We supply small robot arms to machine builders, who fit them into their own exhibits, test rigs and assembly cells.
One of them builds a science-centre exhibit in which an arm plays gomoku against visitors; others want the same arm with their own tools.

1. We need a six-axis table-top arm with a suction tool for gomoku stones, 1,200 a year. It is a middle-priced product: cost matters, but after accuracy and safety.
2. Reach is 600 mm from the waist axis to the wrist centre, with up to 3 kg at the tool flange.
3. Every axis turns at 400 degrees/s or more. The waist turns at least 150 degrees each way, and the wrist bends at least 90 each way with the suction tool fitted.
4. It returns to a taught point within 0.05 mm.
5. It weighs no more than 30 kg with its tool. The moving arm is no wider than 220 mm.
6. It bolts to a table with four M10 screws on a 150 mm square. Two 6 mm dowels stand 110 mm apart, in line with the front screws.
7. The tool face is to ISO 9409-1-31.5-4-M5.
8. Our cabinet drives six motors at 200 V, 1,100 W in all, through two round screened leads of 14 mm.
9. Nine user wires and four 4 mm air tubes must reach the forearm inside the arm. The wiring is changed as one unit.
10. The tool lifts 4 g stones at 0.6 bar of vacuum. It forgives 5 mm of height error and never presses harder than 10 N.
11. Without power the arm holds its pose, and it keeps its position count for a year.
12. If the control fails, fixed stops catch waist, shoulder, elbow and wrist bend at full speed with 3 kg, and the structure survives.
13. It works indoors, in a dry glass case.
14. The maker machines, cuts and folds metal, welds, assembles and tests. It buys castings, forgings, mouldings, extrusions, printed parts, gears, heat treatment, coatings, electronics and standard drive parts.

## Design

**Three kilograms at full stretch**

The worst steady load is on the shoulder, with the arm straight out. I split the 600 mm reach into a 100 mm forward offset of the shoulder and two links of 250 mm. The flange stands 65 mm beyond the wrist centre, so the payload hangs 565 mm from the shoulder: 3 × 9.81 × 0.565 = 16.6 N m. Two links of 300 mm and no offset would make that 19.6 N m for the same reach.

For the arm itself I budget 5 kg at 0.12 m, 2.8 at 0.25, 2.4 at 0.375 and 0.7 at 0.53, which adds 25 N m. The shoulder must hold 42 N m. The same sum gives the elbow 14 N m.

A 0.05 mm return at 565 mm is an angle of only 18 arc seconds, so play in the gears is out. I use strain wave reducers of 50:1 with crossed roller bearings on all six axes, behind toothed belts. The 400 W motors of waist and shoulder run through 20:32 pulleys, 80:1 overall, and 6,000 rpm gives 450 degrees/s. These drives are rated at 55 N m and peak at 98. The elbow's 150 W motor gives 23 and 34 N m at 514 degrees/s. Three 50 W motors do the rest, and the total is the cabinet's 1,100 W.

The belts are there for width. A 400 W motor is 114 mm long. Mounted straight on the shoulder reducer, whose face is 82 mm from the middle, it would end 196 mm out, where 110 is allowed. Beside the joint, lying across the turret, it lets the covers close at 99 mm.

**A wrist too slim for its motors**

The wrist is about 60 mm across. A motor for the last axis is 79 mm long, but only 35.5 mm lie between the bend axis and the last reducer. Put there, it would push the flange out by at least 43 mm and raise the payload's moment on the bend axis from 1.9 to 3.2 N m. I leave both wrist motors in the forearm. One drives the bend by belt. The other turns a 6 mm cross shaft on the bend axis and, through a pair of mitre gears, the flange. The price is that this second motor must also turn whenever the wrist bends, which the controller corrects.

The bend axis is rated at 5.5 N m, so a 3 kg load may have its centre about 115 mm ahead of the flange. The roll motor sits under its axis in the elbow's chin. Lip seals on that reducer's hollow input would take all the torque of a 50 W motor, so I order gap seals and shielded bearings there. That leaves (0.16 × 44/34 − 0.06) × 50 = 7.35 N m.

**One bundle through four joints**

Power, encoder and user wires and the four tubes form one harness. It rises through the waist's hollow shaft in an acetal liner of 25 mm bore. It crosses shoulder and elbow through hollow trunnions of 42 mm bore, and runs along the roll axis in a liner of 20 mm. This is why upper arm and elbow are each held from both sides: the reducer takes one cheek, and the trunnion with a 50 × 65 × 7 bearing takes the other. A one-sided joint would save a bearing, but those reducers have solid input shafts and the harness would have to go round the outside.

Clips, and a tie in the elbow, grip the harness on both sides of each joint. The waist's 170 degrees fall on about 215 mm of run, which is nearly 800 degrees a metre, and the roll's 200 on about 175 mm, over 1,100. Loose fine-stranded wires should bear that; it is more than is advised for the air tubes. The harness is therefore a wearing part with plugs at its ends, but before release the tubes also need a kind rated for such twist, a longer run or, within the brief, narrower ranges. It also passes through the pulleys of waist and roll, so changing either of those belts means drawing it back first.

**When the control fails**

Stretched out, the arm has about 2.9 kg m² about the waist. At 7.85 rad/s that is ½ × 2.9 × 7.85² = 89 J, and the motor's spinning parts add to it. A 12 mm dowel under the turret meets an alloy steel peg in the top ring and drives it 16 mm into a urethane pad. The pad takes 90 J in that stroke, but the motor's push of up to 98 N m through 16 / 68.5 = 0.23 rad adds 23 J to the 89. A pad of more stroke or force, and a peg to suit, must be worked out. Dowel and peg touch 9.5 degrees before they would coincide, so a single peg still allows 170 degrees each way.

The shoulder brings 58 J. A steel ring round its reducer carries a dog that meets one of two acetal buffers in the upper arm's hub. I estimate 1.8 mm of crush at 23 kN. That product is only 41 J, so the rest must go into the spring of the arm, and this stop needs a test. The buffer must first be made longer along the dog's path, to crush over more than 58 / 23 = 2.5 mm at that force, as the motor's spinning parts and its push add to the 58 J. How much more, and the range it costs, is to be worked out. The buffer is changed afterwards.

Elbow and wrist bend have room only for a 20 mm urethane bumper on an M8 screw. It holds the drive's own torque, but not a full-speed impact: the forearm would land on the upper arm, and the hose post on the fork. There the controller has to brake first. That is no help once the control has failed, so both need buffers with stroke enough for the full-speed energy, which has to be worked out; narrower ranges can make the room, as the bend needs only 90 degrees each way. The model below has neither these four better stops nor the switch on the stem listed at the end, and must not be released before it has them all. Roll and flange have no fixed stops, only the controller's limits.

**Castings and covers**

Base, turret, upper arm, elbow and forearm are hollow, with seats on several sides. Milled from solid, the upper arm alone would start as a block of 356 × 168 × 116 mm, 19 kg. Pressure die casting does not suit closed rooms that need sand cores, and its dies are dear for 1,200 a year. I choose gravity die casting in A356 round sand cores, with walls of 4 to 8 mm, about one degree of draft and machined seats. The second seat of each forked joint is held in line within 0.02 to 0.035 mm.

The top ring is C45 steel, because it holds the waist reducer's threads and the stop peg. The eight white covers are moulded in ABS. Those of shoulder, upper arm and forearm are the same left and right, so five moulds make all eight. Motor plates are laser-cut steel with slots that tighten the belts.

**The stone**

A 12 mm bellows cup hangs on a sprung 6 mm stem with 8 mm of travel. The spring gives 5.2 N at rest, against the 1.7 N with which the vacuum draws the stem in, and about 8.7 N at the end of its stroke. One hose runs outside, from the forearm to the tool. With this tool fitted, the controller keeps the bend between −100 and +115 degrees, and under +100 near a half turn of the flange.

**Assembly and service**

The arm is built from the base up. Each reducer goes in from outside, then its motor, and the belt is tightened on the plate's slots. The forearm is screwed on while empty, with a long driver through holes in its fork. The harness is threaded as the links go on and clipped last; then the encoder board, connector plate and covers follow. The back-up battery comes out through a hatch at the rear.

**Check against the brief**

- Reach: met, 100 + 250 + 250 = 600 mm.
- Payload of 3 kg: met by torque, 42 of 55 N m at the shoulder and 14 of 23 at the elbow with the load at the flange. Its centre may lie 115 mm ahead of that before the bend axis reaches its rating.
- Speed and ranges: met by ratio, 450 degrees/s at the slowest axes; waist 170 degrees each way, bend 100 with the tool, or just under that near a half turn of the flange.
- Return within 0.05 mm: to be tested.
- Mass: met as drawn, 27.19 kg of 30 with the tool; the better stops and the switch must stay within the rest. Width: met, 198 mm.
- Table, leads and supply: met, with four 11 mm holes on a 150 mm square, two 6 mm dowel holes 110 mm apart in line with the front ones, glands for leads of 10 to 17 mm, and 1,100 W of motors at 200 V.
- Making: met. Castings, mouldings, electronics and drive parts are bought; metal is machined, cut and folded in house.
- Tool face: met in its threads, pin hole, recess and rim. The rim is turned to the standard's 40 mm; at the nose's 60 it would be 20 mm too wide for a tool that fits over it. Its zero mark therefore lies 10 mm further in than the nose ring's, and the gauge that joins the two is stepped.
- Wires and tubes inside to the forearm, changed as one unit: met. The life of its wires and tubes, and that of the outside hose, is to be tested.
- Stone: grip and give met, 3.8 N of grip on 0.04 N of weight, 8 mm of give, and 8.7 N at the end of it; the 10 N limit missed beyond that, for driven further down, the stem is solid. A switch on the stem must trip just past the 5 mm that it has to forgive and halt the arm within the 3 mm left, at an approach speed still to be worked out, as are its place on the tool and its wires from the hood.
- Power off: met. The shoulder brake holds 1.3 × 80 = 104 N m against 42, and 8 Ah at 0.6 mA lasts 13,300 hours; a year has 8,760.
- Stops: waist missed by about 22 J and the spinning parts' share, and to be tested with the better pad; shoulder missed by at least 17 J in the buffer, and to be tested with the longer one; elbow and wrist bend missed at full speed. That castings, screws and reducers survive the final stop forces isn't shown, and is to be worked out.
- Dry glass case: the motors' heat in a closed case is to be tested.
- Cost: not costed.

design.py (build123d, millimetres) builds the pieces and their assembly, and ends with product, the parts list, where each made piece names the folder of its shop programs. Its other words: bodies: what moves as one, the first standing still; joins: how the copies of a body hold; joints: a tree, each at 0 in the pose drawn; stops: copies that meet at the end of a range; couples: gears, screws, belts and cables; springs: their two ends; order: each copy with the way it comes from, and how far; show: about six seconds of the product at work; stands: false if it is held, hung or bolted down; mounted: what a wall, door or bench holds; yearly: how many are made in a year; spec: the ratings, loads, sizes and flows of such a product; drives: what moves each axis; tools: tool points with their payload; harnesses: wires and cables with their ends, holds and runs, cut to length; tolerances: datums, sizes and fits that matter, by piece. Part 1 of 4:

FILE: design.py
"""Six-axis table-top arm, 600 mm reach, 3 kg payload, with a suction tool for gomoku stones.

Each link is drawn with the upper arm upright and the forearm pointing along -x.
The belts of J2, J3 and J5 run on the +y side; the harness and the belt of J6 on the -y side.
"""
import math
from collections import namedtuple
from functools import cache

from build123d import *


# ---------------------------------------------------------------- places and patterns

Holes = namedtuple("Holes", "face points d depth kind")  # into the face; kind: drilled, flat, reamed, tapped (through) or blind (tapped)
Bore = namedtuple("Bore", "face steps")  # steps: diameter, depth, and whether it is a fit with a lead-in
Groove = namedtuple("Groove", "face start end width depth")  # what one stroke of an end mill leaves
FLAT, SIDE, END = Plane.XY.location, Plane.XZ.location, Plane.YZ.location


def facing(at, out, x=(1, 0, 0)):
    return Plane(at, x_dir=x, z_dir=out).location


def polar(r, angle):
    return r * math.cos(math.radians(angle)), r * math.sin(math.radians(angle))


def cheek(y, x=0, z=0, turn=0, inward=False):
    """A frame on the plane y that looks away from the arm's middle, its x turned from +x toward +z."""
    c, s = polar(1, turn)
    return facing((x, y, z), (0, -y if inward else y, 0), (c, 0, s))


def above(z, x=0, y=0):
    return Pos(x, y, z)


def below(z, x=0, y=0):
    return facing((x, y, z), (0, 0, -1))


def ahead(x, y=0, z=0):
    return facing((x, y, z), (-1, 0, 0), (0, 0, 1))


def behind(x, y=0, z=0):
    return facing((x, y, z), (1, 0, 0), (0, 1, 0))


def ring(pcd, count, start=0):
    return [polar(pcd / 2, start + 360 * k / count) for k in range(count)]


def pairs(*points):
    """Each point and its mirror image across x."""
    return [(x, way * y) for x, y in points for way in (1, -1)]


def across(*points):
    """An outline from its right half, bottom to top, mirrored across y."""
    return [*points, *[(-p[0], *p[1:]) for p in points[::-1] if p[0]]]


def along(*points):
    """An outline from its upper half, right to left, mirrored across x."""
    return [*points, *[(p[0], -p[1], *p[2:]) for p in points[::-1] if p[1]]]


# ---------------------------------------------------------------- sizes: skeleton and pose

SHOULDER_X, SHOULDER_Z = -100, 320
UPPER_ARM, FOREARM, FLANGE = 250, 250, 65
POSE = {"J1": -3, "J2": -57, "J3": -16, "J4": 0, "J5": 73, "J6": 0}
RANGE = {"J1": (-170, 170), "J2": (-160, 65), "J3": (-51, 225), "J4": (-200, 200), "J5": (-135, 135), "J6": (-360, 360)}
PITCH = {2.5: 0.45, 3: 0.5, 4: 0.7, 5: 0.8, 6: 1, 8: 1.25, 9: 0.5, 10: 1}  # M9 and M10 are fine threads
CLEAR = {2.5: 2.9, 3: 3.4, 4: 4.5, 5: 5.5, 6: 6.6}
LEAD_IN, PLAY, TIGHT = 0.5, 0.03, 0.02  # chamfer at a fit; what a spigot is under its bore, and a seat under its bearing
PUSH = 0.01  # what a shaft is under the bearing that is pushed onto it, g6
DRAFT = math.tan(math.radians(1.1))
PAST = 12  # a cored room runs this far out of its opening
MARK = 3  # each joint has a notch or a reamed hole on both its sides; at zero they are in line and take a gauge

# ---------------------------------------------------------------- sizes: bought drive units

Motor = namedtuple("Motor", "size corner flange pilot pcd screw length brake cap rotor shaft reach plate belt")
MOTOR_400 = Motor(size=60, corner=39, flange=7, pilot=50, pcd=70, screw=4, length=114, brake=28, cap=42, rotor=30, shaft=14, reach=19, plate=4, belt=13)
MOTOR_150 = Motor(size=40, corner=26, flange=5, pilot=30, pcd=46, screw=3, length=108, brake=22, cap=34, rotor=18, shaft=8, reach=19, plate=3, belt=13)
MOTOR_50 = MOTOR_150._replace(length=79, reach=12.5, belt=8.5)
ENCODER_LENGTH, SOCKET_SPACING, SOCKET_HEIGHT = 22, 12, 9

# The reducers have the gearing and ratings of their catalogue sizes; their flanges, shafts and bores, and the motors' short shafts, are ordered to these sizes.
Reducer = namedtuple("Reducer", "size od flange pcd count screw body tail depth out disc out_pcd out_count out_screw shaft reach bore")
REDUCER_J1 = Reducer(25, od=125, flange=9, pcd=112, count=12, screw=4, body=90, tail=90, depth=36, out=12.5, disc=76, out_pcd=57, out_count=12, out_screw=4, shaft=42, reach=43, bore=29)
REDUCER_J2 = Reducer(25, od=107, flange=7, pcd=97, count=12, screw=4, body=86, tail=0, depth=0, out=46, disc=70, out_pcd=39, out_count=8, out_screw=6, shaft=14, reach=11.5, bore=0)
REDUCER_J3 = Reducer(17, od=76, flange=7, pcd=68, count=12, screw=3, body=60, tail=0, depth=0, out=32, disc=50, out_pcd=27, out_count=6, out_screw=5, shaft=10, reach=11.5, bore=0)
REDUCER_J4 = Reducer(17, od=84, flange=7, pcd=74, count=12, screw=3, body=64, tail=64, depth=25, out=12, disc=54, out_pcd=38, out_count=12, out_screw=4, shaft=37, reach=30.5, bore=24)
REDUCER_J5 = Reducer(11, od=41, flange=3.5, pcd=46.5, count=4, screw=3, body=40, tail=19, depth=2, out=21.5, disc=34, out_pcd=27, out_count=12, out_screw=3, shaft=6, reach=10.5, bore=0)
REDUCER_J6 = REDUCER_J5._replace(disc=35, out_pcd=29, out_count=8, out_screw=2.5, reach=29.5)
RATIO, PROUD = 50, 3  # of all six reducers; how far an output stands out of its housing
SPIGOT, SPIGOT_LENGTH = 20, 2  # on the outputs of J5 and J6
INPUT_RIM = 6.5  # a hollow input shaft's bolt circle is this much under its diameter

Stage = namedtuple("Stage", "face motor turn pitch width teeth small large reducer")  # face: on the joint's axis, level with the motor's flange, x toward the motor
BELT_TOOTH = {3: (0.38, 1.15, 0.8), 5: (0.57, 2.05, 1.15)}  # land under the pitch line, tooth height, back over the pitch line
MITRE_MODULE, MITRE_TEETH, MITRE_FACE, MITRE_BACK, MITRE_SCREW, MITRE_HUB = 0.8, 20, 3.6, 16, 12.5, 13
KEY, SET_SCREW, FLANGE_GRIP = 5, 4, 3
PULLEY_SCREWS = {REDUCER_J1: ("Button", 16, 0), REDUCER_J4: ("Button", 8, 2)}  # kind, length, recess for their heads; they end 1.5 mm or more short of the housing
OUTPUT_THREAD = {2.5: 6, 3: 6, 4: 7, 5: 10, 6: 10}  # depth by thread
PLATE_SLOT = {3: (1, 4), 4: (2, 5.5), 5: (2, 6.5)}  # by screw: travel each way, metal round the slot's middle


def output_points(unit):
    return ring(unit.out_pcd, unit.out_count, 180 / unit.out_count)


# ---------------------------------------------------------------- sizes: small bought pieces

HEAD = {("ISO4762", 2.5): (4.5, 2.5, 2), ("ISO4762", 3): (5.5, 3, 2.5), ("ISO4762", 4): (7, 4, 3), ("ISO4762", 5): (8.5, 5, 4), ("ISO4762", 6): (10, 6, 5), ("ISO4762", 8): (13, 8, 6),
        ("ISO7380", 3): (5.7, 1.65, 2), ("ISO7380", 4): (7.6, 2.2, 2.5), ("ISO4026", 3): (0, 0, 1.5)}  # across, high, key
HOOD_SOCKET_SIZES = (11, 6, 6)  # flange, length before and behind it
NUT_FLATS, NUT_HEIGHT = {25: 30, 10: 13}, 3
GLAND_THREAD, GLAND_BACK, GLAND_HEIGHT, GLAND_GRIP, LEAD = 25, 8, 37.5, 12, 14  # the seal is drawn closed on the lead
DSUB_FLANGE, DSUB_POSTS, DSUB_FRONT, DSUB_BACK, DSUB_WALL = (30.8, 12.5, 3), 25, 6, 8, 0.4  # DE-9 plug of IEC 60807-3
DSUB_SHELL, DSUB_BODY, DSUB_CUTOUT = (16.92, 8.36, 2.6), (19.3, 10.7, 3), (20.5, 11.4, 3.4)  # width, height, corner: inside its shell; behind its flange; the standard cut-out for rear mounting
DSUB_PINS = [(2.77 * (k - 2), 1.42) for k in range(5)] + [(2.77 * (k - 1.5), -1.42) for k in range(4)]
POST_TAPS = Holes(FLAT, ring(DSUB_POSTS, 2), 3, DSUB_FLANGE[2], "tapped")
HOSE, UNION_BACK, FITTING, FITTING_LENGTH, FITTING_THREAD = 4, 14, 8, 13, 3.5
INLET_FLATS, INLET_HEXAGON, INLET_THREAD = 13, 8, 5  # the fitting on top of the tool block
LAMP, LAMP_HEIGHT, LAMP_BACK = 14, 11.5, 9
BUMPER, BUMPER_SCREW = 20, (8, 10)  # of J3 and J5: hard urethane, bonded round a cap screw's head
STOP_PIN, STOP_HOLE, URETHANE = 12, 11.97, 12.7  # of J1: a hardened dowel, its hole (P7), and the rod that its pads are cut from

# ---------------------------------------------------------------- sizes: base

FOOT, FOOT_HEIGHT, FOOT_CORNER, FOOT_BOLTS = 180, 15, 15, 150
COLUMN, COLUMN_TOP, COLUMN_WALL, COLUMN_RIM, RING_TOP = 160, 168, 8, 12, 187
BOX_BACK, BOX_HALF, BOX_SHOULDER, BOX_TOP, BOX_TOP_HALF, BOX_SLOPE, BOX_FLOOR = 158, 66, 118, 152, 52, 7, 108
RECESS, RECESS_DEPTH = 170, 3  # for the bottom cover
PAD_FACE, PAD_LENGTH, PAD_HEIGHT, PAD_Z = 77, 90, 18, 154
RING_PILOT, RING_PILOT_DEPTH, RING_SINK = 132, 3, 6
J1_AT = above(RING_TOP)
STAGE_J1 = Stage(above(126), MOTOR_400, 180, pitch=5, width=9, teeth=54, small=20, large=32, reducer=REDUCER_J1)
BASE_BORE = Bore(above(COLUMN_TOP), [(RING_PILOT, COLUMN_RIM + 1, True)])
# J1's stop: the turret's pin meets a sliding peg 0.5 degrees past the range, and drives it into a hard urethane pad in the top ring.
# Stretched out with 3 kg at full speed the arm brings 90 J, which the pad takes in 16 mm, at 9.4 kN: 800 MPa in the peg, 126 in the pin's seat.
# The peg's long foot runs greased between a hard strip and the ring's ledges; it would lock only at a friction of 0.8.
J1_STOP_RADIUS, PEG_RADIUS, PEG_ANGLE = 69.5, 68.5, 45
PEG, PEG_FOOT, PEG_ROOT = (11, 8, 1), (30, 14.6, 1), 0.5  # length, width, corner; the fillet between them
PEG_STROKE, PEG_PLAY, PAD_ROD, PAD_PRELOAD, PAD_POCKET, POCKET_CORNER, STOP_STRIP, STOP_GAP = 16, 0.4, 50, 0.1, 14, 3.5, 1, 1
PEG_AT = Rot(0, 0, PEG_ANGLE) * Pos(PEG_RADIUS, 0)
RING_TAPS = Holes(above(COLUMN_TOP), [polar(71.5, PEG_ANGLE + way * a) for a in (62, 90, 124, 157.5) for way in (1, -1)], 5, 8, "blind")
FOOT_HOLES = Holes(above(FOOT_HEIGHT), pairs((FOOT_BOLTS / 2, FOOT_BOLTS / 2), (-FOOT_BOLTS / 2, FOOT_BOLTS / 2)), 11, FOOT_HEIGHT, "drilled")
FOOT_SEATS = Holes(above(FOOT_HEIGHT + 5), pairs((82, 98), (-82, 98)), 70, 5, "flat")  # flats for M10 washers; a disc cutter leaves them round
SCALLOP, SCALLOP_DEPTH = across((6, 20, 3), (0, 33, 4)), 2.5  # in the box's walls, beside the rear bolts
DRAINS = [Groove(below(0), (x, way * (FOOT / 2 + 15)), (x, way * 70), 20, RECESS_DEPTH) for x in (-5, 5) for way in (1, -1)]
ROOF_BOSS, ROOF_BOSS_AT, ROOF_BOSS_TOP = 34, (84, 16), 165
ROOF_TAP = Holes(above(ROOF_BOSS_TOP), [(ROOF_BOSS_AT[0] + 2, ROOF_BOSS_AT[1])], 6, 6, "blind")
DOWEL_HOLES = Holes(below(0), pairs((-FOOT_BOLTS / 2, 55)), 6, 8, "reamed")
PAD_TAPS = [Holes(cheek(way * PAD_FACE, z=PAD_Z), [(-37.5, 0), (37.5, 0)], 8, 10, "blind") for way in (1, -1)]
PAD_DOWELS = [Holes(taps.face, [(0, 0)], 6, 5, "reamed") for taps in PAD_TAPS]
J1_PLATE_TAPS = Holes(below(STAGE_J1.face.position.Z + MOTOR_400.plate), pairs((26, 39), (46, 39)), 5, 10, "tapped")
BASE_CLIP_TAP = Holes(below(34, 10, 58), [(0, 0)], 4, 9, "tapped")
BASE_EARTH_TAP = BASE_CLIP_TAP._replace(face=below(34, -26, 54))
BOTTOM_TAPS = Holes(below(RECESS_DEPTH), [(-80, 0), *pairs((0, 80), (118, 49))], 3, 8, "blind")
PANEL_TAPS = Holes(behind(BOX_BACK), across((57, 12), (44, 144)), 4, 9.5, "blind")
RING_MARK = Groove(FLAT, (-COLUMN / 2 - MARK, 0), (-REDUCER_J1.od / 2 - 1, 0), MARK, 1.5)
FLANGE_NOTCH = Groove(ahead(-REDUCER_J1.od / 2), (REDUCER_J1.flange, 0), (MARK, 0), MARK, 1)  # over it, in the reducer's flange
J1_TAPS = Holes(J1_AT, ring(REDUCER_J1.pcd, REDUCER_J1.count), 4, 10, "blind")

# Connector plate, across and up
PANEL, BOTTOM_SHEET = 2, 1
BEND_K = 0.38  # sheet is bent at a radius of its thickness
BEND_LENGTH = math.pi / 2 * PANEL * (1 + BEND_K)
USER_AT, HATCH_AT, GLAND_PLATE_AT, EXHAUST_AT = (25, 122), (-20, 122), (-15, 57), (37, 22)
AIR_AT = [(48, 40 + 19 * k) for k in range(4)]
USER_THREAD, AIR_THREAD, EXHAUST = 9, 10, 20
GLAND_PLATE, GLAND_OPENING, GLAND_SCREWS, GLANDS_AT = 95, 76, ring(86, 4, 60), [(-19, 0), (19, 0)]
STUDS_AT = [(11.5 * k, -26) for k in (0, -2, -1, 1, 2)]
HATCH, HATCH_OPENING, HATCH_SCREWS = (58, 30), (41, 25), 51
CELL, CELL_LENGTH, STRAP = 18.5, 51, (10, 1)  # two lie side by side on the hatch's tray
BOARD, BOARD_THICKNESS, BOARD_X, BOARD_STANDOFF, STANDOFF_FLATS = (82, 36), 1.6, 129, 10, 5.5
BOARD_HOLES = pairs((37, 14), (-37, 14))
BOARD_SINKS = Holes(below(RECESS_DEPTH, BOARD_X), [(y, x) for x, y in BOARD_HOLES], 6.5, 4, "flat")
BOARD_SCREWS = Holes(BOARD_SINKS.face * Pos(0, 0, -BOARD_SINKS.depth), BOARD_SINKS.points, CLEAR[3], COLUMN_WALL - BOARD_SINKS.depth, "drilled")
STUD, RING_TERMINAL = (4, 10), 0.8

# ---------------------------------------------------------------- sizes: turret

SEAM, COVER_FACE, COVER_WALL, COVER_TAPER, COVER_SEAT, COVER_LAND = 84, 99, 2.5, 5, 3.5, 1.6  # side covers of turret and upper arm
COVER_ROUND, NOTCH_ROOT = 1.2, 0.8  # the radius where a cover's walls meet, and inside round the notches for its screws
SEAT, RIM = 75, 4  # the level in a cheek on which drives and trunnions sit; the wall round it
DRIVE_FACE = SEAT + REDUCER_J2.flange  # the pulleys end 2.5 mm under the shoulder cover and 2 under the thicker arm cover
TURRET_FOOT, TURRET_HALF, TURRET_GAP, TURRET_SLANT = 197, 63, 62, -39
TURRET_FLOOR, TURRET_ROOM, TURRET_POCKET = 206, 56, 69
TURRET_CHEEK = along((115, 0, 50), (102, 1.5, 50), (55, 68, -28), (0, 0, 58))  # circles along the cheek from J2; hollow ones are negative
TURRET_FRONT, TURRET_BACK = -66, 80
TURRET_PLAN = along((TURRET_BACK + 0.6, 0), (TURRET_BACK, 30), (57, 67), (TURRET_FRONT - 9, 67))
TURRET_CORNER = 7  # of its two upright edges in front
TURRET_GABLE = [(84, 252), (76.5, 252), (8, 298.5), (-8, 298.5), (-55, 274)]
LID_TOP = [(84, 264), (60, 286), (22, 301), (-8, 302), (-52, 279)]
LID_HALF, LID_WALL, LID_GAP = 61, 2.2, 1


def shoulder(y, inward=False):
    return cheek(y, SHOULDER_X, SHOULDER_Z, TURRET_SLANT, inward)


J2_AT = shoulder(DRIVE_FACE, inward=True)
STAGE_J2 = Stage(shoulder(SEAT), MOTOR_400, -90, pitch=5, width=9, teeth=70, small=20, large=32, reducer=REDUCER_J2)
SHOULDER_SCREWS = pairs((0, REDUCER_J2.pcd / 2), (120, 43.5))
SHOULDER_TAPS = [Holes(shoulder(SEAM), SHOULDER_SCREWS[2:], 4, 9, "blind"), Holes(shoulder(-SEAM), SHOULDER_SCREWS, 4, 9, "blind")]
HARNESS_WINDOW = (72.5, 156, 32, 14)  # from J2: start, end; half width, corner
MOTOR_WINDOW = (76, 143.5, 32, 10)  # milled with J2's seat, 1.3 mm clear of the motor at both ends of its plate's slots
TRUNNION, TRUNNION_FLANGE, TRUNNION_THICKNESS, TRUNNION_BORE = 56, 75, 4, 42
TRUNNION_SCREWS = ring(66, 4, 45)
ARM_BEARING, ARM_BEARING_Y = (50, 65, 7), 51
J1_LINER, J4_LINER, LINER_FLANGE = (44, 28, 25, 74), (29, 23, 20, 56), 2  # flange, outside, bore, length
J1_SEAT = Bore(below(TURRET_FOOT), [(REDUCER_J1.disc, 2.5, True), (J1_LINER[0], 2.5 + LINER_FLANGE, True), (38, 12, False)])
LINER_PIN = (2, 6)  # it keys a liner's flange against the twist of the harness
J1_PIN_HOLE = Holes(J1_SEAT.face, [(J1_LINER[0] / 2, 0)], LINER_PIN[0], J1_SEAT.steps[0][1] + LINER_PIN[1], "reamed")
J1_OUT_HOLES = Holes(above(TURRET_FLOOR), output_points(REDUCER_J1), CLEAR[4], 7, "drilled")
J1_OUT_SEATS = Holes(above(TURRET_FLOOR + 2), J1_OUT_HOLES.points, 12, 2, "flat")
STOP_PIN_LENGTH, STOP_BOSS = 40, 24  # the boss is the metal round the pin
J1_STOP_HOLE = Holes(below(TURRET_FOOT, *polar(-J1_STOP_RADIUS, PEG_ANGLE)), [(0, 0)], STOP_HOLE, RING_TOP + STOP_GAP + STOP_PIN_LENGTH - TURRET_FOOT, "reamed")
TURRET_RECESS = Groove(below(TURRET_FOOT), (TURRET_FRONT - 3, -6), (TURRET_FRONT - 3, 6), 10, 33)
TURRET_MARK = Groove(below(TURRET_FOOT), (TURRET_FRONT - MARK, 0), RING_MARK.end, MARK, 8)
J2_BORE = Bore(shoulder(SEAM), [(REDUCER_J2.od + 0.6, SEAM - SEAT, False), (REDUCER_J2.body, SEAM - TURRET_GAP, True)])
STOP_RING, STOP_RING_FACES, DOG_END, DOG_ANGLE = 105, (57, 63.5), 36.5, 42  # across; y of its faces and of its dog's end; from the dog's middle to that of a buffer that it touches
STOP_RING_AT, STOP_RING_SEAT = shoulder(STOP_RING_FACES[1]), STOP_RING + 1
J2_TAPS = Holes(STOP_RING_AT, [p for p in ring(REDUCER_J2.pcd, REDUCER_J2.count) if abs(p[0]) > 1], 4, 8, "blind")  # the stop ring is the nut of the reducer's screws
J2_HOLES = Holes(shoulder(SEAT), J2_TAPS.points, CLEAR[4], SEAT - STOP_RING_FACES[1], "drilled")
J2_PLATE_TAPS = Holes(shoulder(SEAT), pairs((68, 28), (149, 8)), 4, 7.5, "blind")
J2_TRUNNION_BORE = Bore(shoulder(-SEAM), [(TRUNNION_FLANGE + 1.6, SEAM - SEAT, False), (TRUNNION, SEAM - TURRET_GAP, True)])
J2_TRUNNION_TAPS = Holes(shoulder(-SEAT), TRUNNION_SCREWS, 4, SEAT - TURRET_GAP, "tapped")
J1_CLIP_TAP = Holes(above(217, 32, -28), [(0, 0)], 4, 9, "blind")
TURRET_CLIP_TAP = Holes(shoulder(-SEAT), [(64, -14)], 4, 9, "blind")
TURRET_EARTH_TAP = TURRET_CLIP_TAP._replace(points=[(58, 22)])
BRACKET_TAPS = Holes(cheek(-TURRET_HALF), [(48, 213), (48, 253)], 4, TURRET_HALF - TURRET_ROOM + 0.5, "tapped")  # for the user's brackets
HUB = TURRET_CHEEK[3][2]
SHOULDER_MARK = Holes(ahead(SHOULDER_X - HUB - 0.5, 66, SHOULDER_Z), [(0, 0)], MARK, MARK, "reamed")
LID_TAPS = [Holes(above(291), pairs((24, 50)), 4, 9.5, "blind"), Holes(above(263), [(69, 0)], 4, 9.5, "blind")]

# ---------------------------------------------------------------- sizes: upper arm

TRUNK_HALF, TRUNK_BLEND, FORK_HALF, FORK_ROOT, FORK_CORNER = 60, 3, 68, 131, 32
TRUNK = [(0, 0, 58), (447.5, 100, -400), (37.5, 140, 10), (-37.5, 140, 10), (-447.5, 100, -400)]
ARM_CHEEK = across((0, 96, 35), (14, 97, 35), (14, 112, 35), (344.5, 190, -300), (0, UPPER_ARM, 48))
SCOOP, SCOOP_AXES = 67, {1: (0.5, 37.5), -1: (3, 39)}  # the forearm folds into it; offset and angle in front and behind
COVER_BEVEL = (31, 25)  # on the elbow end of the covers: its start beyond J3, its angle
ARM_COVER_WALL = 3  # the harness leans on it
ARM_WALL, ARM_POCKET, HUB_WEB, HUB_WALL, HUB_ROOM = 4.5, 73, 28, 46, 52
ARM_WELL = (62.5, 134)  # floor and end of the deep part of each cheek
ARM_WINDOW = (89, 46, 46)  # middle from J2, width, length


def elbow(y, inward=False):
    return cheek(y, 0, UPPER_ARM, -90, inward)


J3_AT = elbow(DRIVE_FACE, inward=True)
STAGE_J3 = Stage(elbow(SEAT), MOTOR_150, 180, pitch=3, width=9, teeth=137, small=25, large=35, reducer=REDUCER_J3)
ARM_SCREWS = pairs((0, 42.5), (120, 42.5))
ARM_TAPS = [Holes(elbow(way * SEAM), ARM_SCREWS, 4, 9, "blind") for way in (1, -1)]
J2_OUT = DRIVE_FACE - REDUCER_J2.out
DATUM_HOLE = 12  # reamed with a reducer's seat; the bearing's seat on the far side is centred on it
DOG_FLOOR, BUFFER_TOP = DOG_END - 1, STOP_RING_FACES[0] - 0.5
J2_SEAT = Bore(cheek(TRUNK_HALF), [(STOP_RING_SEAT, TRUNK_HALF - BUFFER_TOP, False), (REDUCER_J2.body + 4, TRUNK_HALF - J2_OUT - 2, False), (REDUCER_J2.disc, TRUNK_HALF - J2_OUT, True)])
J2_DATUM = Holes(cheek(J2_OUT), [(0, 0)], DATUM_HOLE, J2_OUT - HUB_WEB + 2, "reamed")
J2_OUT_HOLES = Holes(cheek(HUB_WEB, inward=True), output_points(REDUCER_J2), CLEAR[6], J2_OUT - HUB_WEB, "drilled")
J2_OUT_SEATS = Holes(cheek(HUB_WEB - 2, inward=True), J2_OUT_HOLES.points, 12, 2, "flat")
J2_BEARING_BORE = Bore(cheek(-TRUNK_HALF), [(70, 2, False), (ARM_BEARING[1] - TIGHT, TRUNK_HALF - ARM_BEARING_Y, True), (61, TRUNK_HALF - HUB_WALL + 1, False)])
# J2's stop lies round the reducer: 0.4 degrees past the range the stop ring's dog meets an acetal buffer, which leans on a block cast in the arm's hub.
BUFFER, BUFFER_RADII, BUFFER_FOOT, BUFFER_PRESS = 12, (43.6, 50.5), 4, 0.08  # width; its flat end and the middle of its round end; it is pressed into a socket
OVERRUN = 0.4  # degrees past a range's end at which a buffer is met


def apart(a, b, radius):
    """The angle between two round things on one circle when they touch."""
    return 2 * math.degrees(math.asin((a + b) / 4 / radius))


def past_ends(axis, zero, angle):
    return [zero + limit + way * angle for limit, way in zip(RANGE[axis], (-1, 1))]


BUFFER_ANGLES = [-a for a in past_ends("J2", TURRET_SLANT, OVERRUN + DOG_ANGLE)]  # seen from the drive side
BUFFER_SOCKETS = [Groove(J2_SEAT.face * Rot(0, 0, a), *[(r, 0) for r in BUFFER_RADII], BUFFER, TRUNK_HALF - DOG_FLOOR + BUFFER_FOOT) for a in BUFFER_ANGLES]
BLOCK_ANGLES = BUFFER_ANGLES[0] - 360, BUFFER_ANGLES[1]
ARM_SINKS = [Holes(cheek(way * TRUNK_HALF), across((42, -way * 62)), 10, 3, "flat") for way in (1, -1)]
ARM_SINK_TAPS = [Holes(sinks.face * Pos(0, 0, -sinks.depth), sinks.points, 5, 7, "blind") for sinks in ARM_SINKS]  # for range limiters
J3_BORE = Bore(elbow(SEAM), [(REDUCER_J3.od + 0.6, SEAM - SEAT, False), (REDUCER_J3.body, SEAM - FORK_HALF + 1, True)])
J3_TAPS = Holes(elbow(SEAT), ring(REDUCER_J3.pcd, REDUCER_J3.count), 3, SEAT - FORK_HALF + 0.5, "tapped")
J3_PLATE_TAPS = Holes(elbow(SEAT), pairs((139, 31), (164, 31)), 4, 8.5, "blind")
J3_TRUNNION_BORE = Bore(elbow(-SEAM), [(TRUNNION_FLANGE + 1.6, SEAM - SEAT, False), (TRUNNION, SEAM - FORK_HALF + 1, True)])
J3_TRUNNION_TAPS = Holes(elbow(-SEAT), TRUNNION_SCREWS, 4, J3_TAPS.depth, "tapped")
J3_STOP_RADIUS = 58
J3_BUMPER_TAP = Holes(elbow(-FORK_HALF - BUMPER_SCREW[1]), [(J3_STOP_RADIUS, 0)], BUMPER_SCREW[0], BUMPER_SCREW[1] + 0.5, "tapped")
ARM_CLIP_TAP = Holes(elbow(-SEAT - 2), [(116, -14)], 4, 9, "blind")
ARM_EARTH_TAP = ARM_CLIP_TAP._replace(points=[(150, 32)])
ARM_BRACKET_TAPS = [Holes(behind(49.5, 76, UPPER_ARM), [(0, -28), (0, -110)], 4, 10.5, "tapped"), Holes(ahead(-49.5), pairs((107, 75)), 4, 7, "blind")]
ARM_MARKS = [SHOULDER_MARK._replace(face=face) for face in (ahead(-HUB, 54), above(UPPER_ARM + ARM_CHEEK[4][2], y=71.5))]

# ---------------------------------------------------------------- sizes: elbow

ELBOW_FRONT, ELBOW_SEAM, ELBOW_FACET, ELBOW_BACK, ELBOW_HALF, ELBOW_TOP, ELBOW_CHIN = -61, 55, 75, 86, 58, 60, -76
ELBOW_HUB, ELBOW_HUB_FACE = 93, 66  # a round hub fills the gap to each cheek
ELBOW_WALL, BULKHEAD, ELBOW_WEB, ELBOW_BOSS = 5, -44, 43, 37
ELBOW_NOSE = [(-21, 66), (ELBOW_FRONT - 6, 44), (ELBOW_FRONT - 6, -43.5), (-17, -82)]
ELBOW_TAIL = [(55, -79), (76, -60), (ELBOW_BACK + 1, -25), (ELBOW_BACK + 1, 13), (58, 64)]
J4_AT = ahead(ELBOW_FRONT + REDUCER_J4.flange)
STAGE_J4 = Stage(ahead(-12) * Rot(0, 0, 180), MOTOR_50, -90, pitch=3, width=6, teeth=68, small=34, large=44, reducer=REDUCER_J4)
J3_OUT = DRIVE_FACE - REDUCER_J3.out
J3_SEAT = Bore(cheek(ELBOW_HUB_FACE), [(REDUCER_J3.body + 4, ELBOW_HUB_FACE - J3_OUT - 2, False), (REDUCER_J3.disc, ELBOW_HUB_FACE - J3_OUT, True)])
J3_DATUM = Holes(cheek(J3_OUT), [(0, 0)], DATUM_HOLE, J3_OUT - ELBOW_WEB + 2, "reamed")
J3_OUT_HOLES = Holes(cheek(ELBOW_WEB, inward=True), output_points(REDUCER_J3), CLEAR[5], J3_OUT - ELBOW_WEB, "drilled")
J3_OUT_SEATS = Holes(cheek(ELBOW_WEB - 2, inward=True), J3_OUT_HOLES.points, 11, 2, "flat")
J3_BEARING_BORE = Bore(cheek(-ELBOW_HUB_FACE), [(70, ELBOW_HUB_FACE - ELBOW_HALF, False), (ARM_BEARING[1] - TIGHT, ELBOW_HUB_FACE - ARM_BEARING_Y, True), (61, 20, False)])
J3_STOP_ANGLES = past_ends("J3", -90, OVERRUN + apart(BUMPER, HEAD["ISO4762", 8][0], J3_STOP_RADIUS))
J3_STOP_TAPS = Holes(cheek(-ELBOW_HALF), [polar(J3_STOP_RADIUS, a) for a in J3_STOP_ANGLES], 8, 14, "blind")
LIMITER_TAP, LIMITER_BOSS = Holes(cheek(-ELBOW_HALF), [polar(J3_STOP_RADIUS, 135)], 8, 12, "blind"), 14  # for a screw that narrows J3's range
J4_BORE = Bore(ahead(ELBOW_FRONT), [(REDUCER_J4.od + 0.6, REDUCER_J4.flange, False), (REDUCER_J4.tail, BULKHEAD - ELBOW_FRONT + 1, True)])
J4_TAPS = Holes(J4_AT, ring(REDUCER_J4.pcd, REDUCER_J4.count), 3, 10.5, "tapped")
J4_PLATE_TAPS = Holes(behind(STAGE_J4.face.position.X - MOTOR_50.plate), across((31, -30)), 4, 8.5, "blind")
BELT_GUARD, GUARD_FORK = 21, J4_LINER[1] + 3  # J4's motor plate keeps the harness off the belt
ELBOW_TAPS = Holes(behind(ELBOW_SEAM), across((33, -66), (49, 36)), 4, 9, "blind")
SHELF_TAPS = Holes(behind(ELBOW_SEAM), [(0, 38), (0, 47)], 4, 9.5, "blind")
ELBOW_EARTH_TAP = SHELF_TAPS._replace(points=[(14, 47)])
SHELF_FOOT, SHELF_BEND, SHELF_HALF, SHELF_LENGTH, SHELF_TIE = (8, 52), 30, 40, 22, (32, 13.2, 14)  # the harness is tied to it between J3 and J4: where, how thick, how far in
VALVE_PAD, VALVE_PAD_HEIGHT = along((31, 18), (-6, 18)), 1
VALVE_TAPS = Holes(above(ELBOW_TOP + VALVE_PAD_HEIGHT), pairs((0, 12.5), (25, 12.5)), 4, 7, "tapped")
ELBOW_MARK = SHOULDER_MARK._replace(face=above(ELBOW_TOP, y=22))
ELBOW_NOTCH = Groove(ahead(ELBOW_FRONT), (56, 0), (46, 0), MARK, 5)
LAMP_TAP = Holes(above(ELBOW_TOP), [(-23, 17)], 10, ELBOW_WALL + 1, "tapped")

# ---------------------------------------------------------------- sizes: forearm

FOREARM_BACK, FOREARM_HALF, FOREARM_SEAM, TIP = -63.5, 46, 42, 30.5
FOREARM_WAIST = [(-172, FOREARM_HALF - 12, 12), (-232, TIP + 100, -100), (-FOREARM, 0, TIP)]
BEVEL, BEVEL_FULL, BEVEL_END = 8, -80, -110  # the long edges at the elbow end
PANEL_FACE, BULGE_FACE, PANEL_WALL, PANEL_SEAT = 47.5, 55.5, 2, 2
BULGE_TOP = along((-71, 32), (BEVEL_FULL - 2, 32.2), (BEVEL_END - 2, 33.5), (-165, 33))
WRIST_GAP, WRIST_ROOT, WRIST_BOSS, WRIST_SCOOP = 31.5, -181, 13.5, 32.5
FOREARM_WALL, FOREARM_BULKHEAD, FOREARM_POCKET, FOREARM_SEAT = 4, -73, 35.5, 32
FOREARM_WINDOW, PLATE_POCKET, WRIST_MOTOR_Z, WRIST_BELT = -158, (-168.5, -95), 20.5, 117
WRIST_SLANT = math.degrees(math.asin(WRIST_MOTOR_Z / WRIST_BELT))
WRIST_HALF = 12
J5_AT = cheek(WRIST_HALF + REDUCER_J5.out, -FOREARM, inward=True)
STAGE_J5 = Stage(cheek(FOREARM_SEAT, -FOREARM, turn=WRIST_SLANT), MOTOR_50, WRIST_SLANT, pitch=3, width=6, teeth=101, small=20, large=26, reducer=REDUCER_J5)
STAGE_J6 = Stage(cheek(-FOREARM_SEAT, -FOREARM, turn=-WRIST_SLANT), MOTOR_50, WRIST_SLANT, pitch=3, width=6, teeth=98, small=20, large=20, reducer=REDUCER_J6)
FOREARM_SCREWS = [(-68.5, 0), (-FOREARM - 27, 0), *pairs((-174, 41), (-238, 26.5))]
FOREARM_TAPS = [Holes(cheek(way * FOREARM_SEAM), FOREARM_SCREWS, 3, 7, "blind") for way in (1, -1)]
WRIST_PLATE_TAPS = [Holes(cheek(way * FOREARM_SEAT), [(-162, -33), (-162, -12), (-102, -34)], 3, 6.5, "tapped") for way in (1, -1)]
J4_PAD, J4_PAD_FACE = 48, -75.5  # milled seat of the screws inside the bulkhead
J4_SEAT = Bore(behind(FOREARM_BACK), [(REDUCER_J4.disc, 2.5, True), (J4_LINER[0], 2.5 + LINER_FLANGE, True), (26, FOREARM_BACK - J4_PAD_FACE + 0.5, False)])
J4_PIN_HOLE = J1_PIN_HOLE._replace(face=J4_SEAT.face, points=[(J4_LINER[0] / 2, 0)])
J4_SCREWS = [p for k, p in enumerate(output_points(REDUCER_J4)) if k % 6 < 3]  # the six threads that a driver reaches between the fork's prongs
J4_OUT_HOLES = Holes(ahead(J4_PAD_FACE) * Rot(0, 0, -45), J4_SCREWS, CLEAR[4], 10, "drilled")
DRIVER_HOLES = Holes(ahead(WRIST_ROOT) * Rot(0, 0, -45), J4_SCREWS, 8, 8, "drilled")
DRIVER_PLUG = (8.3, 3.5)
J5_BUMPER_TAP = Holes(ahead(WRIST_ROOT - 8), [(0, 0)], BUMPER_SCREW[0], 13, "tapped")  # the nose ring meets the bumper 0.6 degrees past J5's range
FOREARM_EARTH_TAP = Holes(cheek(22, -100, -33), [(0, 0)], 4, 10, "tapped")
CLIP_POST = (7, 25, 8)  # the standoff under the clip on J4's axis: across flats, length, thread
CLIP_POST_TAP = Holes(above(-31.7, -84.5, -12), [(0, 0)], 4, 9, "blind")
CLIP_POST_SEAT = Holes(CLIP_POST_TAP.face * above(80), [(0, 0)], 10.5, 80, "flat")  # sunk through the roof, under the hood
FOREARM_CLIP_TAP = CLIP_POST_TAP._replace(face=CLIP_POST_TAP.face * above(CLIP_POST[1]))
FOREARM_BRACKET_TAPS = [Holes(above(z), pairs((x, 38)), 4, 10, "tapped") for x, z in ((-FOREARM, TIP), (-167, FOREARM_HALF))]
FOREARM_NOTCH = Groove(behind(FOREARM_BACK), (0, FOREARM_HALF + 2 * MARK), (0, FOREARM_HALF), MARK, 2.5)
FORK_NOTCH = Groove(above(TIP, -FOREARM), (0, MARK - WRIST_BOSS), (0, -24), MARK, 1.5)
J5_FLOOR = J5_AT.position.Y - REDUCER_J5.flange
J5_BORE = Bore(cheek(J5_FLOOR, -FOREARM), [(REDUCER_J5.body, J5_FLOOR - WRIST_BOSS + 1, True)])
J5_TAPS = Holes(J5_BORE.face, ring(REDUCER_J5.pcd, REDUCER_J5.count, 45), 3, 9.5, "blind")
WRIST_BEARING, WRIST_BEARING_Y = (35, 47, 7), 24
CARTRIDGE_LIP = WRIST_BEARING_Y + WRIST_BEARING[2] + 0.5  # it keeps the bearing in
J5_BEARING_BORE = Bore(cheek(-FOREARM_SEAM, -FOREARM), [(WRIST_BEARING[1] + 1.4, 8, False), (WRIST_BEARING[1] - TIGHT, FOREARM_SEAM - WRIST_BEARING_Y, True), (43, FOREARM_SEAM - WRIST_BOSS + 1, False)])
HOOD_FRONT, HOOD_KNEE, HOOD_BACK, HOOD_HALF, HOOD_HEIGHT, HOOD_SEAT = -104, -82, -66, 31, 13, 7
HOOD_LAND, HOOD_FOOT = along((HOOD_BACK, 32), (-141, 32)), FOREARM_HALF + 1
PORT_Y, PORT_X, PORT_Z = (-20.5, -11, 11, 20.5), -96, HOOD_FOOT + HOOD_HEIGHT / 2
HOOD_WINDOW, HOOD_POCKET = (-101, -84, 26), (-98, -84, 5.5)  # front, back, half width
HOOD_TAPS = Holes(above(HOOD_FOOT), pairs((-79, 25)), 3, 8, "tapped")
HOOD_PORTS = Holes(ahead(HOOD_FRONT, z=PORT_Z), [(0, y) for y in PORT_Y], 5, 5, "blind")
HOOD_FEEDS = Holes(below(HOOD_FOOT, PORT_X), [(0, -y) for y in PORT_Y], 5, 4, "blind")
HOOD_SOCKET = Holes(HOOD_PORTS.face, [(0, 0)], USER_THREAD, 7, "tapped")

# ---------------------------------------------------------------- sizes: wrist, flange and tool

NOSE, NOSE_BACK, FLANGE_RIM, FLANGE_THICKNESS, FLANGE_HUB = 60, -32, 5, 8, 39
NECK = [(0, 0, TIP), (-25, 31, -9), (NOSE_BACK + 5.2, 27.2, -5.2)]
J6_AT = ahead(-FLANGE + FLANGE_THICKNESS + REDUCER_J6.out)
WRIST_SCREWS = pairs(*[polar(REDUCER_J5.out_pcd / 2, a) for a in (15, 75, 105)])  # six of the output's twelve threads
WRIST_HOLES = Holes(cheek(-WRIST_HALF), WRIST_SCREWS, CLEAR[3], 2 * WRIST_HALF, "drilled")
WRIST_BORES = [Bore(cheek(way * WRIST_HALF), [(SPIGOT, 2 * WRIST_HALF, True)]) for way in (1, -1)]
GEAR_BORE = Bore(J6_AT, [(REDUCER_J6.tail, 33, True)])
NOSE_HOLES = Holes(J6_AT, J5_TAPS.points, CLEAR[3], NOSE_BACK - J6_AT.position.X, "drilled")
NOSE_TAPS = Holes(below(REDUCER_J6.flange), J5_TAPS.points, 3, 7, "blind")
WRIST_NOTCH = Groove(cheek(-WRIST_HALF), (0, TIP + MARK), (0, TIP), MARK, 8)
WRIST_BRACKET_TAPS = Holes(above(23), pairs((-27, 6)), 4, 10, "blind")
HOSE_POST_SEAT = Holes(cheek(NOSE / 2, z=18.5), [(0, 0)], 9, 0.5, "flat")  # on the nose ring's far side; the post carries the hose's clip outside the fork
HOSE_POST_TAP = Holes(HOSE_POST_SEAT.face * above(-HOSE_POST_SEAT.depth), [(0, 0)], 4, (NOSE - REDUCER_J6.body) / 2, "tapped")
HOSE_CLIP_TAP = CLIP_POST_TAP._replace(face=J6_AT * HOSE_POST_TAP.face * above(CLIP_POST[1]))
CARTRIDGE_END, SHAFT_BEARING, SHAFT_BEARING_FLANGE, SHAFT_COLLAR = 33, (6, 13, 5), (15, 1), 8
ISO_CIRCLE, ISO_PIN, ISO_RIM = 31.5, 5, 40  # ISO 9409-1-31.5-4-M5, with its 20 H7 recess
ISO_TAPS = Holes(above(FLANGE_THICKNESS), ring(ISO_CIRCLE, 4, 45), 5, FLANGE_THICKNESS, "tapped")
ISO_PIN_HOLE = Holes(ISO_TAPS.face, [(-ISO_CIRCLE / 2, 0)], ISO_PIN, FLANGE_THICKNESS, "reamed")
FLANGE_SINK = 3
BLOCK_LENGTH, BLOCK_WIDTH, BLOCK_TOP, BLOCK_BOTTOM, BLOCK_GRIP, BLOCK_SPIGOT = 33, 40, 30, -37, 14, 4
BLOCK_PILOT = SPIGOT - 2 * PLAY  # it leaves room for the pin's place to stray
STEM_OFFSET, STEM, STEM_LENGTH, STEM_HEAD, STEM_STROKE = 22, 6, 66, (8.5, 3), 8
BUSH, BUSH_LENGTH, BUSH_THREAD = 12, 16, 12
STEM_FLATS, BUSH_FLATS = (5, 8 - STEM_LENGTH, 14 - STEM_LENGTH), (10, -BUSH_LENGTH, 6 - BUSH_LENGTH)  # for a spanner: across, from, to
SPRING, SPRING_WIRE, SPRING_LENGTH, SPRING_FREE = 7.5, 0.6, 16, 28  # 5.2 N against the 1.7 N with which the vacuum draws the stem in
CUP, CUP_LENGTH = 12, 19
STEM_TOP = BLOCK_BOTTOM + BUSH_THREAD + STEM_HEAD[1]

Clip = namedtuple("Clip", "link taps turn bore")  # the harness thins toward the wrist; each clip is a little under it
CLIPS = {"base": Clip("base", BASE_CLIP_TAP, -90, 14), "J1": Clip("turret", J1_CLIP_TAP, 10, 13), "turret": Clip("turret", TURRET_CLIP_TAP, -90, 13),
         "upper arm": Clip("upper arm", ARM_CLIP_TAP, -90, 13), "J4": Clip("forearm", FOREARM_CLIP_TAP, -90, 11), "hose": Clip("wrist", HOSE_CLIP_TAP, 30, HOSE)}
CLIP_BAND, CLIP_WIDTH, CLIP_REACH = 1.2, 9, 6.5  # the last from the bore to the screw


# ---------------------------------------------------------------- outlines and features

def wrap(circles, grow=0):
    """The outline that runs anticlockwise round circles (x, y, r) and along their tangents."""
    rounds = [(Vector(x, y), r + grow) for x, y, r in circles]
    if len(rounds) == 1:
        return Pos(rounds[0][0]) * Wire.make_circle(rounds[0][1])
    lines = []
    for (a, ra), (b, rb) in zip(rounds, rounds[1:] + rounds[:1]):
        way, lean = (b - a).normalized(), (ra - rb) / (b - a).length
        out = way * lean + Vector(way.Y, -way.X) * math.sqrt(1 - lean ** 2)
        lines.append((a + out * ra, b + out * rb))
    return Wire([edge for (a, b), (c, _) in zip(lines, lines[1:] + lines[:1]) for edge in (Edge.make_line(a, b), Edge.make_tangent_arc(b, b - a, c))])


def corners(points, radius, grow=0):
    """The circles that round the corners of an anticlockwise polygon."""
    points, circles = [Vector(*p) for p in points], []
    for a, b, c in zip(points[-1:] + points[:-1], points, points[1:] + points[:1]):
        u, v = (b - a).normalized(), (c - b).normalized()
        r = math.copysign(radius, u.cross(v).Z)
        centre = b + Vector(u.Y + v.Y, -u.X - v.X) * ((grow - r) / (1 + u.dot(v)))
        circles.append((centre.X, centre.Y, r))
    return circles


def rounded(points, radius, grow=0):
    return wrap(corners(points, radius, grow))


def oblong(x0, x1, y0, y1, radius):
    return rounded([(x0, y0), (x1, y0), (x1, y1), (x0, y1)], radius)


def lug(a, b, radius):
    return wrap([(*a, radius), (*b, radius)])


def arc(radius, first, last):
    return Edge.make_three_point_arc(*[polar(radius, a) for a in (first, (first + last) / 2, last)])


def arc_slot(radius, first, last, width):
    with BuildSketch(mode=Mode.PRIVATE) as groove:
        SlotArc(arc(radius, first, last), width)
    return groove.sketch.wire()


def sector(inside, outside, first, last):
    return Wire([arc(outside, first, last), Edge.make_line(polar(outside, last), polar(inside, last)), arc(inside, last, first), Edge.make_line(polar(inside, first), polar(outside, first))])


def prism(face, outline, z0, z1, mode=Mode.ADD):
    extrude(face * Pos(0, 0, z0) * Face(outline), z1 - z0, dir=Plane(face).z_dir, mode=mode)


def taper(face, sections, mode=Mode.ADD):
    """A ruled loft through (height, outline) sections."""
    loft([face * Pos(0, 0, z) * Face(outline) for z, outline in sections], ruled=True, mode=mode)


def turned(face, profile, mode=Mode.ADD):
    """A profile of (radius, height) points, or an outline, revolved about the face's axis."""
    outline = profile if isinstance(profile, Wire) else Wire.make_polygon(profile)
    revolve(face * SIDE * Face(outline), face.z_axis, mode=mode)


def rods(face, points, d, z0, z1, mode=Mode.ADD):
    with Locations([face * Pos(x, y, (z0 + z1) / 2) for x, y in points]):
        Cylinder(d / 2, abs(z1 - z0), mode=mode)


def rod(face, d, z0, z1, mode=Mode.ADD):
    rods(face, [(0, 0)], d, z0, z1, mode)


def hexagon(flats):
    return Wire.make_polygon(ring(flats / math.cos(math.radians(30)), 6))


def drill(*patterns):
    for holes in patterns:
        rods(holes.face, holes.points, holes.d, -holes.depth, 0, Mode.SUBTRACT)
        if holes.kind == "blind":
            rods(holes.face, holes.points, holes.d - PITCH[holes.d], -holes.depth - 3 * PITCH[holes.d], 0, Mode.SUBTRACT)


def bore(*bores):
    for face, steps in bores:
        profile, top = [(0, 0)], 0
        for d, depth, fit in steps:
            mouth = [(d / 2 + LEAD_IN, -top), (d / 2, -top - LEAD_IN)] if fit else [(d / 2, -top)]
            profile += [p for p in mouth if p != profile[-1]] + [(d / 2, -depth)]
            top = depth
        turned(face, profile + [(0, -top)], Mode.SUBTRACT)


def slot(*grooves):
    for face, start, end, width, depth in grooves:
        prism(face, lug(start, end, width / 2), -depth, 0, Mode.SUBTRACT)


def spanner_flats(flats, z0, z1):
    with Locations([(way * flats, 0, (z0 + z1) / 2) for way in (1, -1)]):
        Box(flats, 2 * flats, z1 - z0, mode=Mode.SUBTRACT)


def notches(face, screws, width, floor, reach=12, root=0):
    """Drafted notches for screw heads; screws: place and the way, in degrees, in which the notch opens."""
    for (x, y), way in screws:
        taper(face * Pos(x, y) * Rot(0, 0, way), [(floor + h, lug((0, 0), (reach, 0), width / 2 + 2 * DRAFT * h)) for h in (0, 40)], Mode.SUBTRACT)
        if root:
            blend(root)


def blend(radius):
    """Rounds the edges that the last feature has left above the seam."""
    fillet(edges(Select.NEW).filter_by(lambda edge: edge.center().Z > 0.1), radius)

# ---------------------------------------------------------------- skins and cored rooms of the castings
# stock: what the machined faces stand proud by, as cast

def box_section(grow=0, floor=RECESS_DEPTH, top=BOX_TOP):
    """The connector box, seen from behind."""
    half = BOX_HALF - (BOX_HALF - BOX_TOP_HALF) * (top - BOX_SHOULDER) / (BOX_TOP - BOX_SHOULDER)
    return corners(across((BOX_HALF, floor), (BOX_HALF, BOX_SHOULDER), (half, top), (0, top + half * DRAFT)), 4, grow)


def box_sections(front, back, grow=0, floor=RECESS_DEPTH):
    return [(x, wrap(box_section(grow, floor, BOX_TOP + (BOX_BACK - x) * math.tan(math.radians(BOX_SLOPE))))) for x in (front, back)]


def base_skin(stock=0):
    half, r, top = FOOT / 2, COLUMN / 2, FOOT_HEIGHT + 1
    with BuildPart() as skin:
        prism(FLAT, rounded(along((half + half * DRAFT, 0), (half, half), (-half, half), (-half - half * DRAFT, 0)), FOOT_CORNER), -stock, 2 * top)
        prism(END, Wire.make_polygon(across((half + 1, -stock), (half + 1, top), (0, top + half * DRAFT))), -FOOT, FOOT, Mode.INTERSECT)
        with BuildSketch(Plane.XZ) as column:
            Polygon((0, 5), (r + 7, 5), (r + 7, top - 1), (r, top - 1), (r, COLUMN_TOP + stock), (0, COLUMN_TOP + stock), align=None)
            fillet(column.vertices().sort_by_distance((r, top - 1))[0], 6.5)
        revolve(axis=Axis.Z)
        taper(END, box_sections(40, BOX_BACK + stock, floor=-5 - stock))
        split(bisect_by=Plane.XY.offset(-stock))
        for way in (1, -1):
            face = cheek(way * PAD_FACE, z=PAD_Z)
            pad = corners(along((PAD_LENGTH / 2, PAD_HEIGHT / 2), (-PAD_LENGTH / 2, PAD_HEIGHT / 2)), 3)
            taper(face, [(-16, wrap(pad, 16 * DRAFT)), (min(stock, 2), wrap(pad))])
            taper(SIDE * Pos(FOOT_BOLTS / 2, 0), [(way * (BOX_HALF - h), wrap(SCALLOP, -h / 2 - 0.5)) for h in (SCALLOP_DEPTH, 0)], Mode.SUBTRACT)
        x, y = ROOF_BOSS_AT
        with BuildPart():  # the boss runs on to the die's parting
            taper(above(ROOF_BOSS_TOP) * Rot(-1.1, 0, 0), [(-h, wrap([(x, 0, ROOF_BOSS / 2 - 1), (x, y, ROOF_BOSS / 2 - 2)], h / 2)) for h in (8, 0)])
            split(bisect_by=Plane.XZ, keep=Keep.BOTTOM)
    return skin.part


def base_room(stock=0):
    r, roof = COLUMN / 2 - COLUMN_WALL, COLUMN_TOP - COLUMN_RIM
    with BuildPart() as room:
        taper(END, box_sections(30, BOX_BACK + PAST, -COLUMN_WALL))
        rod(FLAT, COLUMN, roof, COLUMN_TOP + PAST, Mode.SUBTRACT)
        rod(FLAT, 2 * r, -PAST, roof)
        prism(FLAT, oblong(0, BOX_FLOOR, COLUMN_WALL + 1 - BOX_HALF, BOX_HALF - COLUMN_WALL - 1, 12), -PAST, 20)
        for x, y in J1_PLATE_TAPS.points:  # ledges for the motor plate
            prism(J1_PLATE_TAPS.face, lug((x, y), (x, 2 * y), 7.5), -J1_PLATE_TAPS.depth, -2, Mode.SUBTRACT)
        rods(J1_PLATE_TAPS.face, J1_PLATE_TAPS.points, 12, -3, stock, Mode.SUBTRACT)
        for tap in (BASE_CLIP_TAP, BASE_EARTH_TAP):
            prism(tap.face, lug((0, 0), (0, -20), 8), -tap.depth, -2, Mode.SUBTRACT)
            rod(tap.face, 12, -3, stock, Mode.SUBTRACT)
        rods(BOTTOM_TAPS.face, BOTTOM_TAPS.points[-2:], 12, -13, 0, Mode.SUBTRACT)
        for y, z in PANEL_TAPS.points:
            prism(PANEL_TAPS.face, lug((y, z), (1.1 * y, z + math.copysign(5, z - BOX_SHOULDER)), 6), -14, PAST, Mode.SUBTRACT)
        for taps in PAD_TAPS:  # metal behind the holes of the side pads
            for x, depth in ((taps.points[0][0], 18), (0, 10), (taps.points[1][0], 18)):
                rods(taps.face, [(x, 0)], 15, -depth, 0, Mode.SUBTRACT)
    return room.part


def turret_skin(stock=0):
    with BuildPart() as skin:
        prism(SIDE, Wire.make_polygon([(TURRET_FRONT, TURRET_FOOT - stock), (TURRET_GABLE[0][0], TURRET_FOOT - stock), *TURRET_GABLE, (TURRET_FRONT, 228)]), -TURRET_HALF, TURRET_HALF)
        fillet(skin.edges().filter_by(Axis.Z).group_by(Axis.X)[0], TURRET_CORNER)
        prism(FLAT, rounded(TURRET_PLAN, 6), 0, SHOULDER_Z, Mode.INTERSECT)
        for way in (1, -1):
            taper(shoulder(way * SEAM), [(h, wrap(TURRET_CHEEK, -h * DRAFT)) for h in (TURRET_GAP - SEAM, min(stock, 2))])
        lid_posts(stock)
    return skin.part


def pad_size(taps):
    return max(12, taps.d + 6)


def turret_pocket(way, stock):
    """The hollow of one cheek, round its pads."""
    with BuildPart() as pocket:
        prism(shoulder(way * SEAM), wrap(TURRET_CHEEK, -RIM), TURRET_POCKET - SEAM, PAST)
        fillet(pocket.edges().group_by(Axis.Y)[0 if way > 0 else -1], 3)
        taps = SHOULDER_TAPS[way < 0]
        for x, y in taps.points:
            prism(taps.face, lug((x, y), (x, 1.2 * y), 5), -SEAM, stock, Mode.SUBTRACT)
        rod(shoulder(way * SEAT), REDUCER_J2.od - 3 if way > 0 else TRUNNION_FLANGE, -SEAT, stock, Mode.SUBTRACT)
        for pads in [J2_PLATE_TAPS] if way > 0 else [TURRET_CLIP_TAP, TURRET_EARTH_TAP]:
            rods(pads.face, pads.points, pad_size(pads), -SEAT, stock, Mode.SUBTRACT)
        if way > 0:
            prism(shoulder(SEAT - 1), oblong(-60, 40, -60, 60, 5), -SEAT, 0, Mode.SUBTRACT)
    return pocket.part


def window(start, end, half, corner):
    return corners(along((end, half), (start, half)), corner)


def turret_room(stock=0):
    floor = TURRET_FLOOR + 1.5
    side = [(TURRET_FRONT + 4.5, floor), (90, floor), (90, 310), (-42.4, 310), (TURRET_FRONT + 4.5, 229.5)]
    with BuildPart() as room:
        prism(SIDE, rounded(side, 4), -TURRET_ROOM, TURRET_ROOM)
        fillet(room.edges().filter_by(Plane.XZ), 3)
        prism(FLAT, rounded(TURRET_PLAN, 4, -5), 0, SHOULDER_Z, Mode.INTERSECT)
        for taps in LID_TAPS:
            for x, y in taps.points:
                prism(taps.face, lug((x, y), (x + 12 * (y == 0), 1.25 * y), 5.5), -24, -13, Mode.SUBTRACT)
        prism(TURRET_RECESS.face, oblong(TURRET_FRONT, TURRET_FRONT + 6.5, -14, 14, 2), -TURRET_RECESS.depth - 4, 0, Mode.SUBTRACT)
        prism(SIDE, oblong(-44, 2, 270, 310, 3), -TURRET_GAP, TURRET_GAP)
        with BuildPart():  # windows for the motor and the harness
            prism(shoulder(TURRET_POCKET), wrap(window(*MOTOR_WINDOW), -2), -TURRET_POCKET, 1)
            prism(shoulder(-TURRET_POCKET), wrap(window(*HARNESS_WINDOW)), -TURRET_POCKET, 1)
            prism(SIDE, rounded(side, 4, 0.8), -SEAM, SEAM, Mode.INTERSECT)
        prism(J1_STOP_HOLE.face, oblong(-STOP_BOSS, STOP_BOSS / 2, -STOP_BOSS / 2, STOP_BOSS, 10), -J1_STOP_HOLE.depth, 0, Mode.SUBTRACT)
        rod(J1_CLIP_TAP.face, 10, -12, stock, Mode.SUBTRACT)
        for way in (1, -1):
            add(turret_pocket(way, stock))
    return room.part


def lid_posts(stock=0, mode=Mode.ADD):
    for taps in LID_TAPS:
        rods(taps.face, taps.points, 10, -15, stock, mode)


def scoops(grow=0):
    for way, (offset, angle) in SCOOP_AXES.items():
        axis = Pos(0, 0, UPPER_ARM) * Rot(0, way * angle, 0) * Pos(way * offset, 0, 0) * Rot(0, 0, 90 + 90 * way)
        rod(axis, 2 * (SCOOP + grow), -UPPER_ARM, 0, Mode.SUBTRACT)


def fork_gap(grow=0):
    gap = corners(across((FORK_HALF, FORK_ROOT), (FORK_HALF, 2 * UPPER_ARM)), FORK_CORNER)
    taper(END, [(x, wrap(gap, grow + abs(x) * DRAFT)) for x in (-70, 0, 70)], Mode.SUBTRACT)


def upper_arm_skin(stock=0):
    with BuildPart() as skin:
        prism(SIDE, wrap(TRUNK), -SEAM, SEAM)
        waist = Wire.make_polygon(along((70, TRUNK_HALF - 70 * DRAFT), (0, TRUNK_HALF), (-70, TRUNK_HALF - 70 * DRAFT)))
        prism(FLAT, waist, -UPPER_ARM, UPPER_ARM, Mode.INTERSECT)
        fillet([edge for edge in skin.edges() if abs(edge.center().Y) > 1 and abs(edge.center().X) > 1], TRUNK_BLEND)
        for way in (1, -1):
            prism(SIDE, wrap(ARM_CHEEK), *sorted((way * (TRUNK_HALF - 2), way * (SEAM + stock))))
        scoops()
        fork_gap()
    return skin.part


def upper_arm_pocket(way, stock):
    with BuildPart() as pocket:
        prism(SIDE, wrap(ARM_CHEEK, -RIM), *sorted((-way * ARM_POCKET, -way * (SEAM + PAST))))
        fillet(pocket.edges().group_by(Axis.Y)[0 if way > 0 else -1], 3)
        with BuildPart():
            prism(SIDE, wrap(ARM_CHEEK, -RIM - 0.3), *sorted((-way * ARM_WELL[0], -way * SEAM)))
            split(bisect_by=Plane.XY.offset(ARM_WELL[1]), keep=Keep.BOTTOM)
        for x, y in ARM_SCREWS:
            prism(elbow(way * SEAM), lug((x, y), (x, 1.2 * y), 5.5), -SEAM, stock, Mode.SUBTRACT)
        rod(elbow(way * SEAT), TRUNNION_FLANGE, -SEAT, stock, Mode.SUBTRACT)
        for pads in [J3_PLATE_TAPS] if way > 0 else [ARM_CLIP_TAP, ARM_EARTH_TAP, J3_BUMPER_TAP]:
            rods(pads.face, pads.points, pad_size(pads), -SEAT, stock, Mode.SUBTRACT)
        for taps in ARM_BRACKET_TAPS:
            rods(taps.face, taps.points, 10, -ARM_BRACKET_TAPS[0].depth, 0, Mode.SUBTRACT)
    return pocket.part
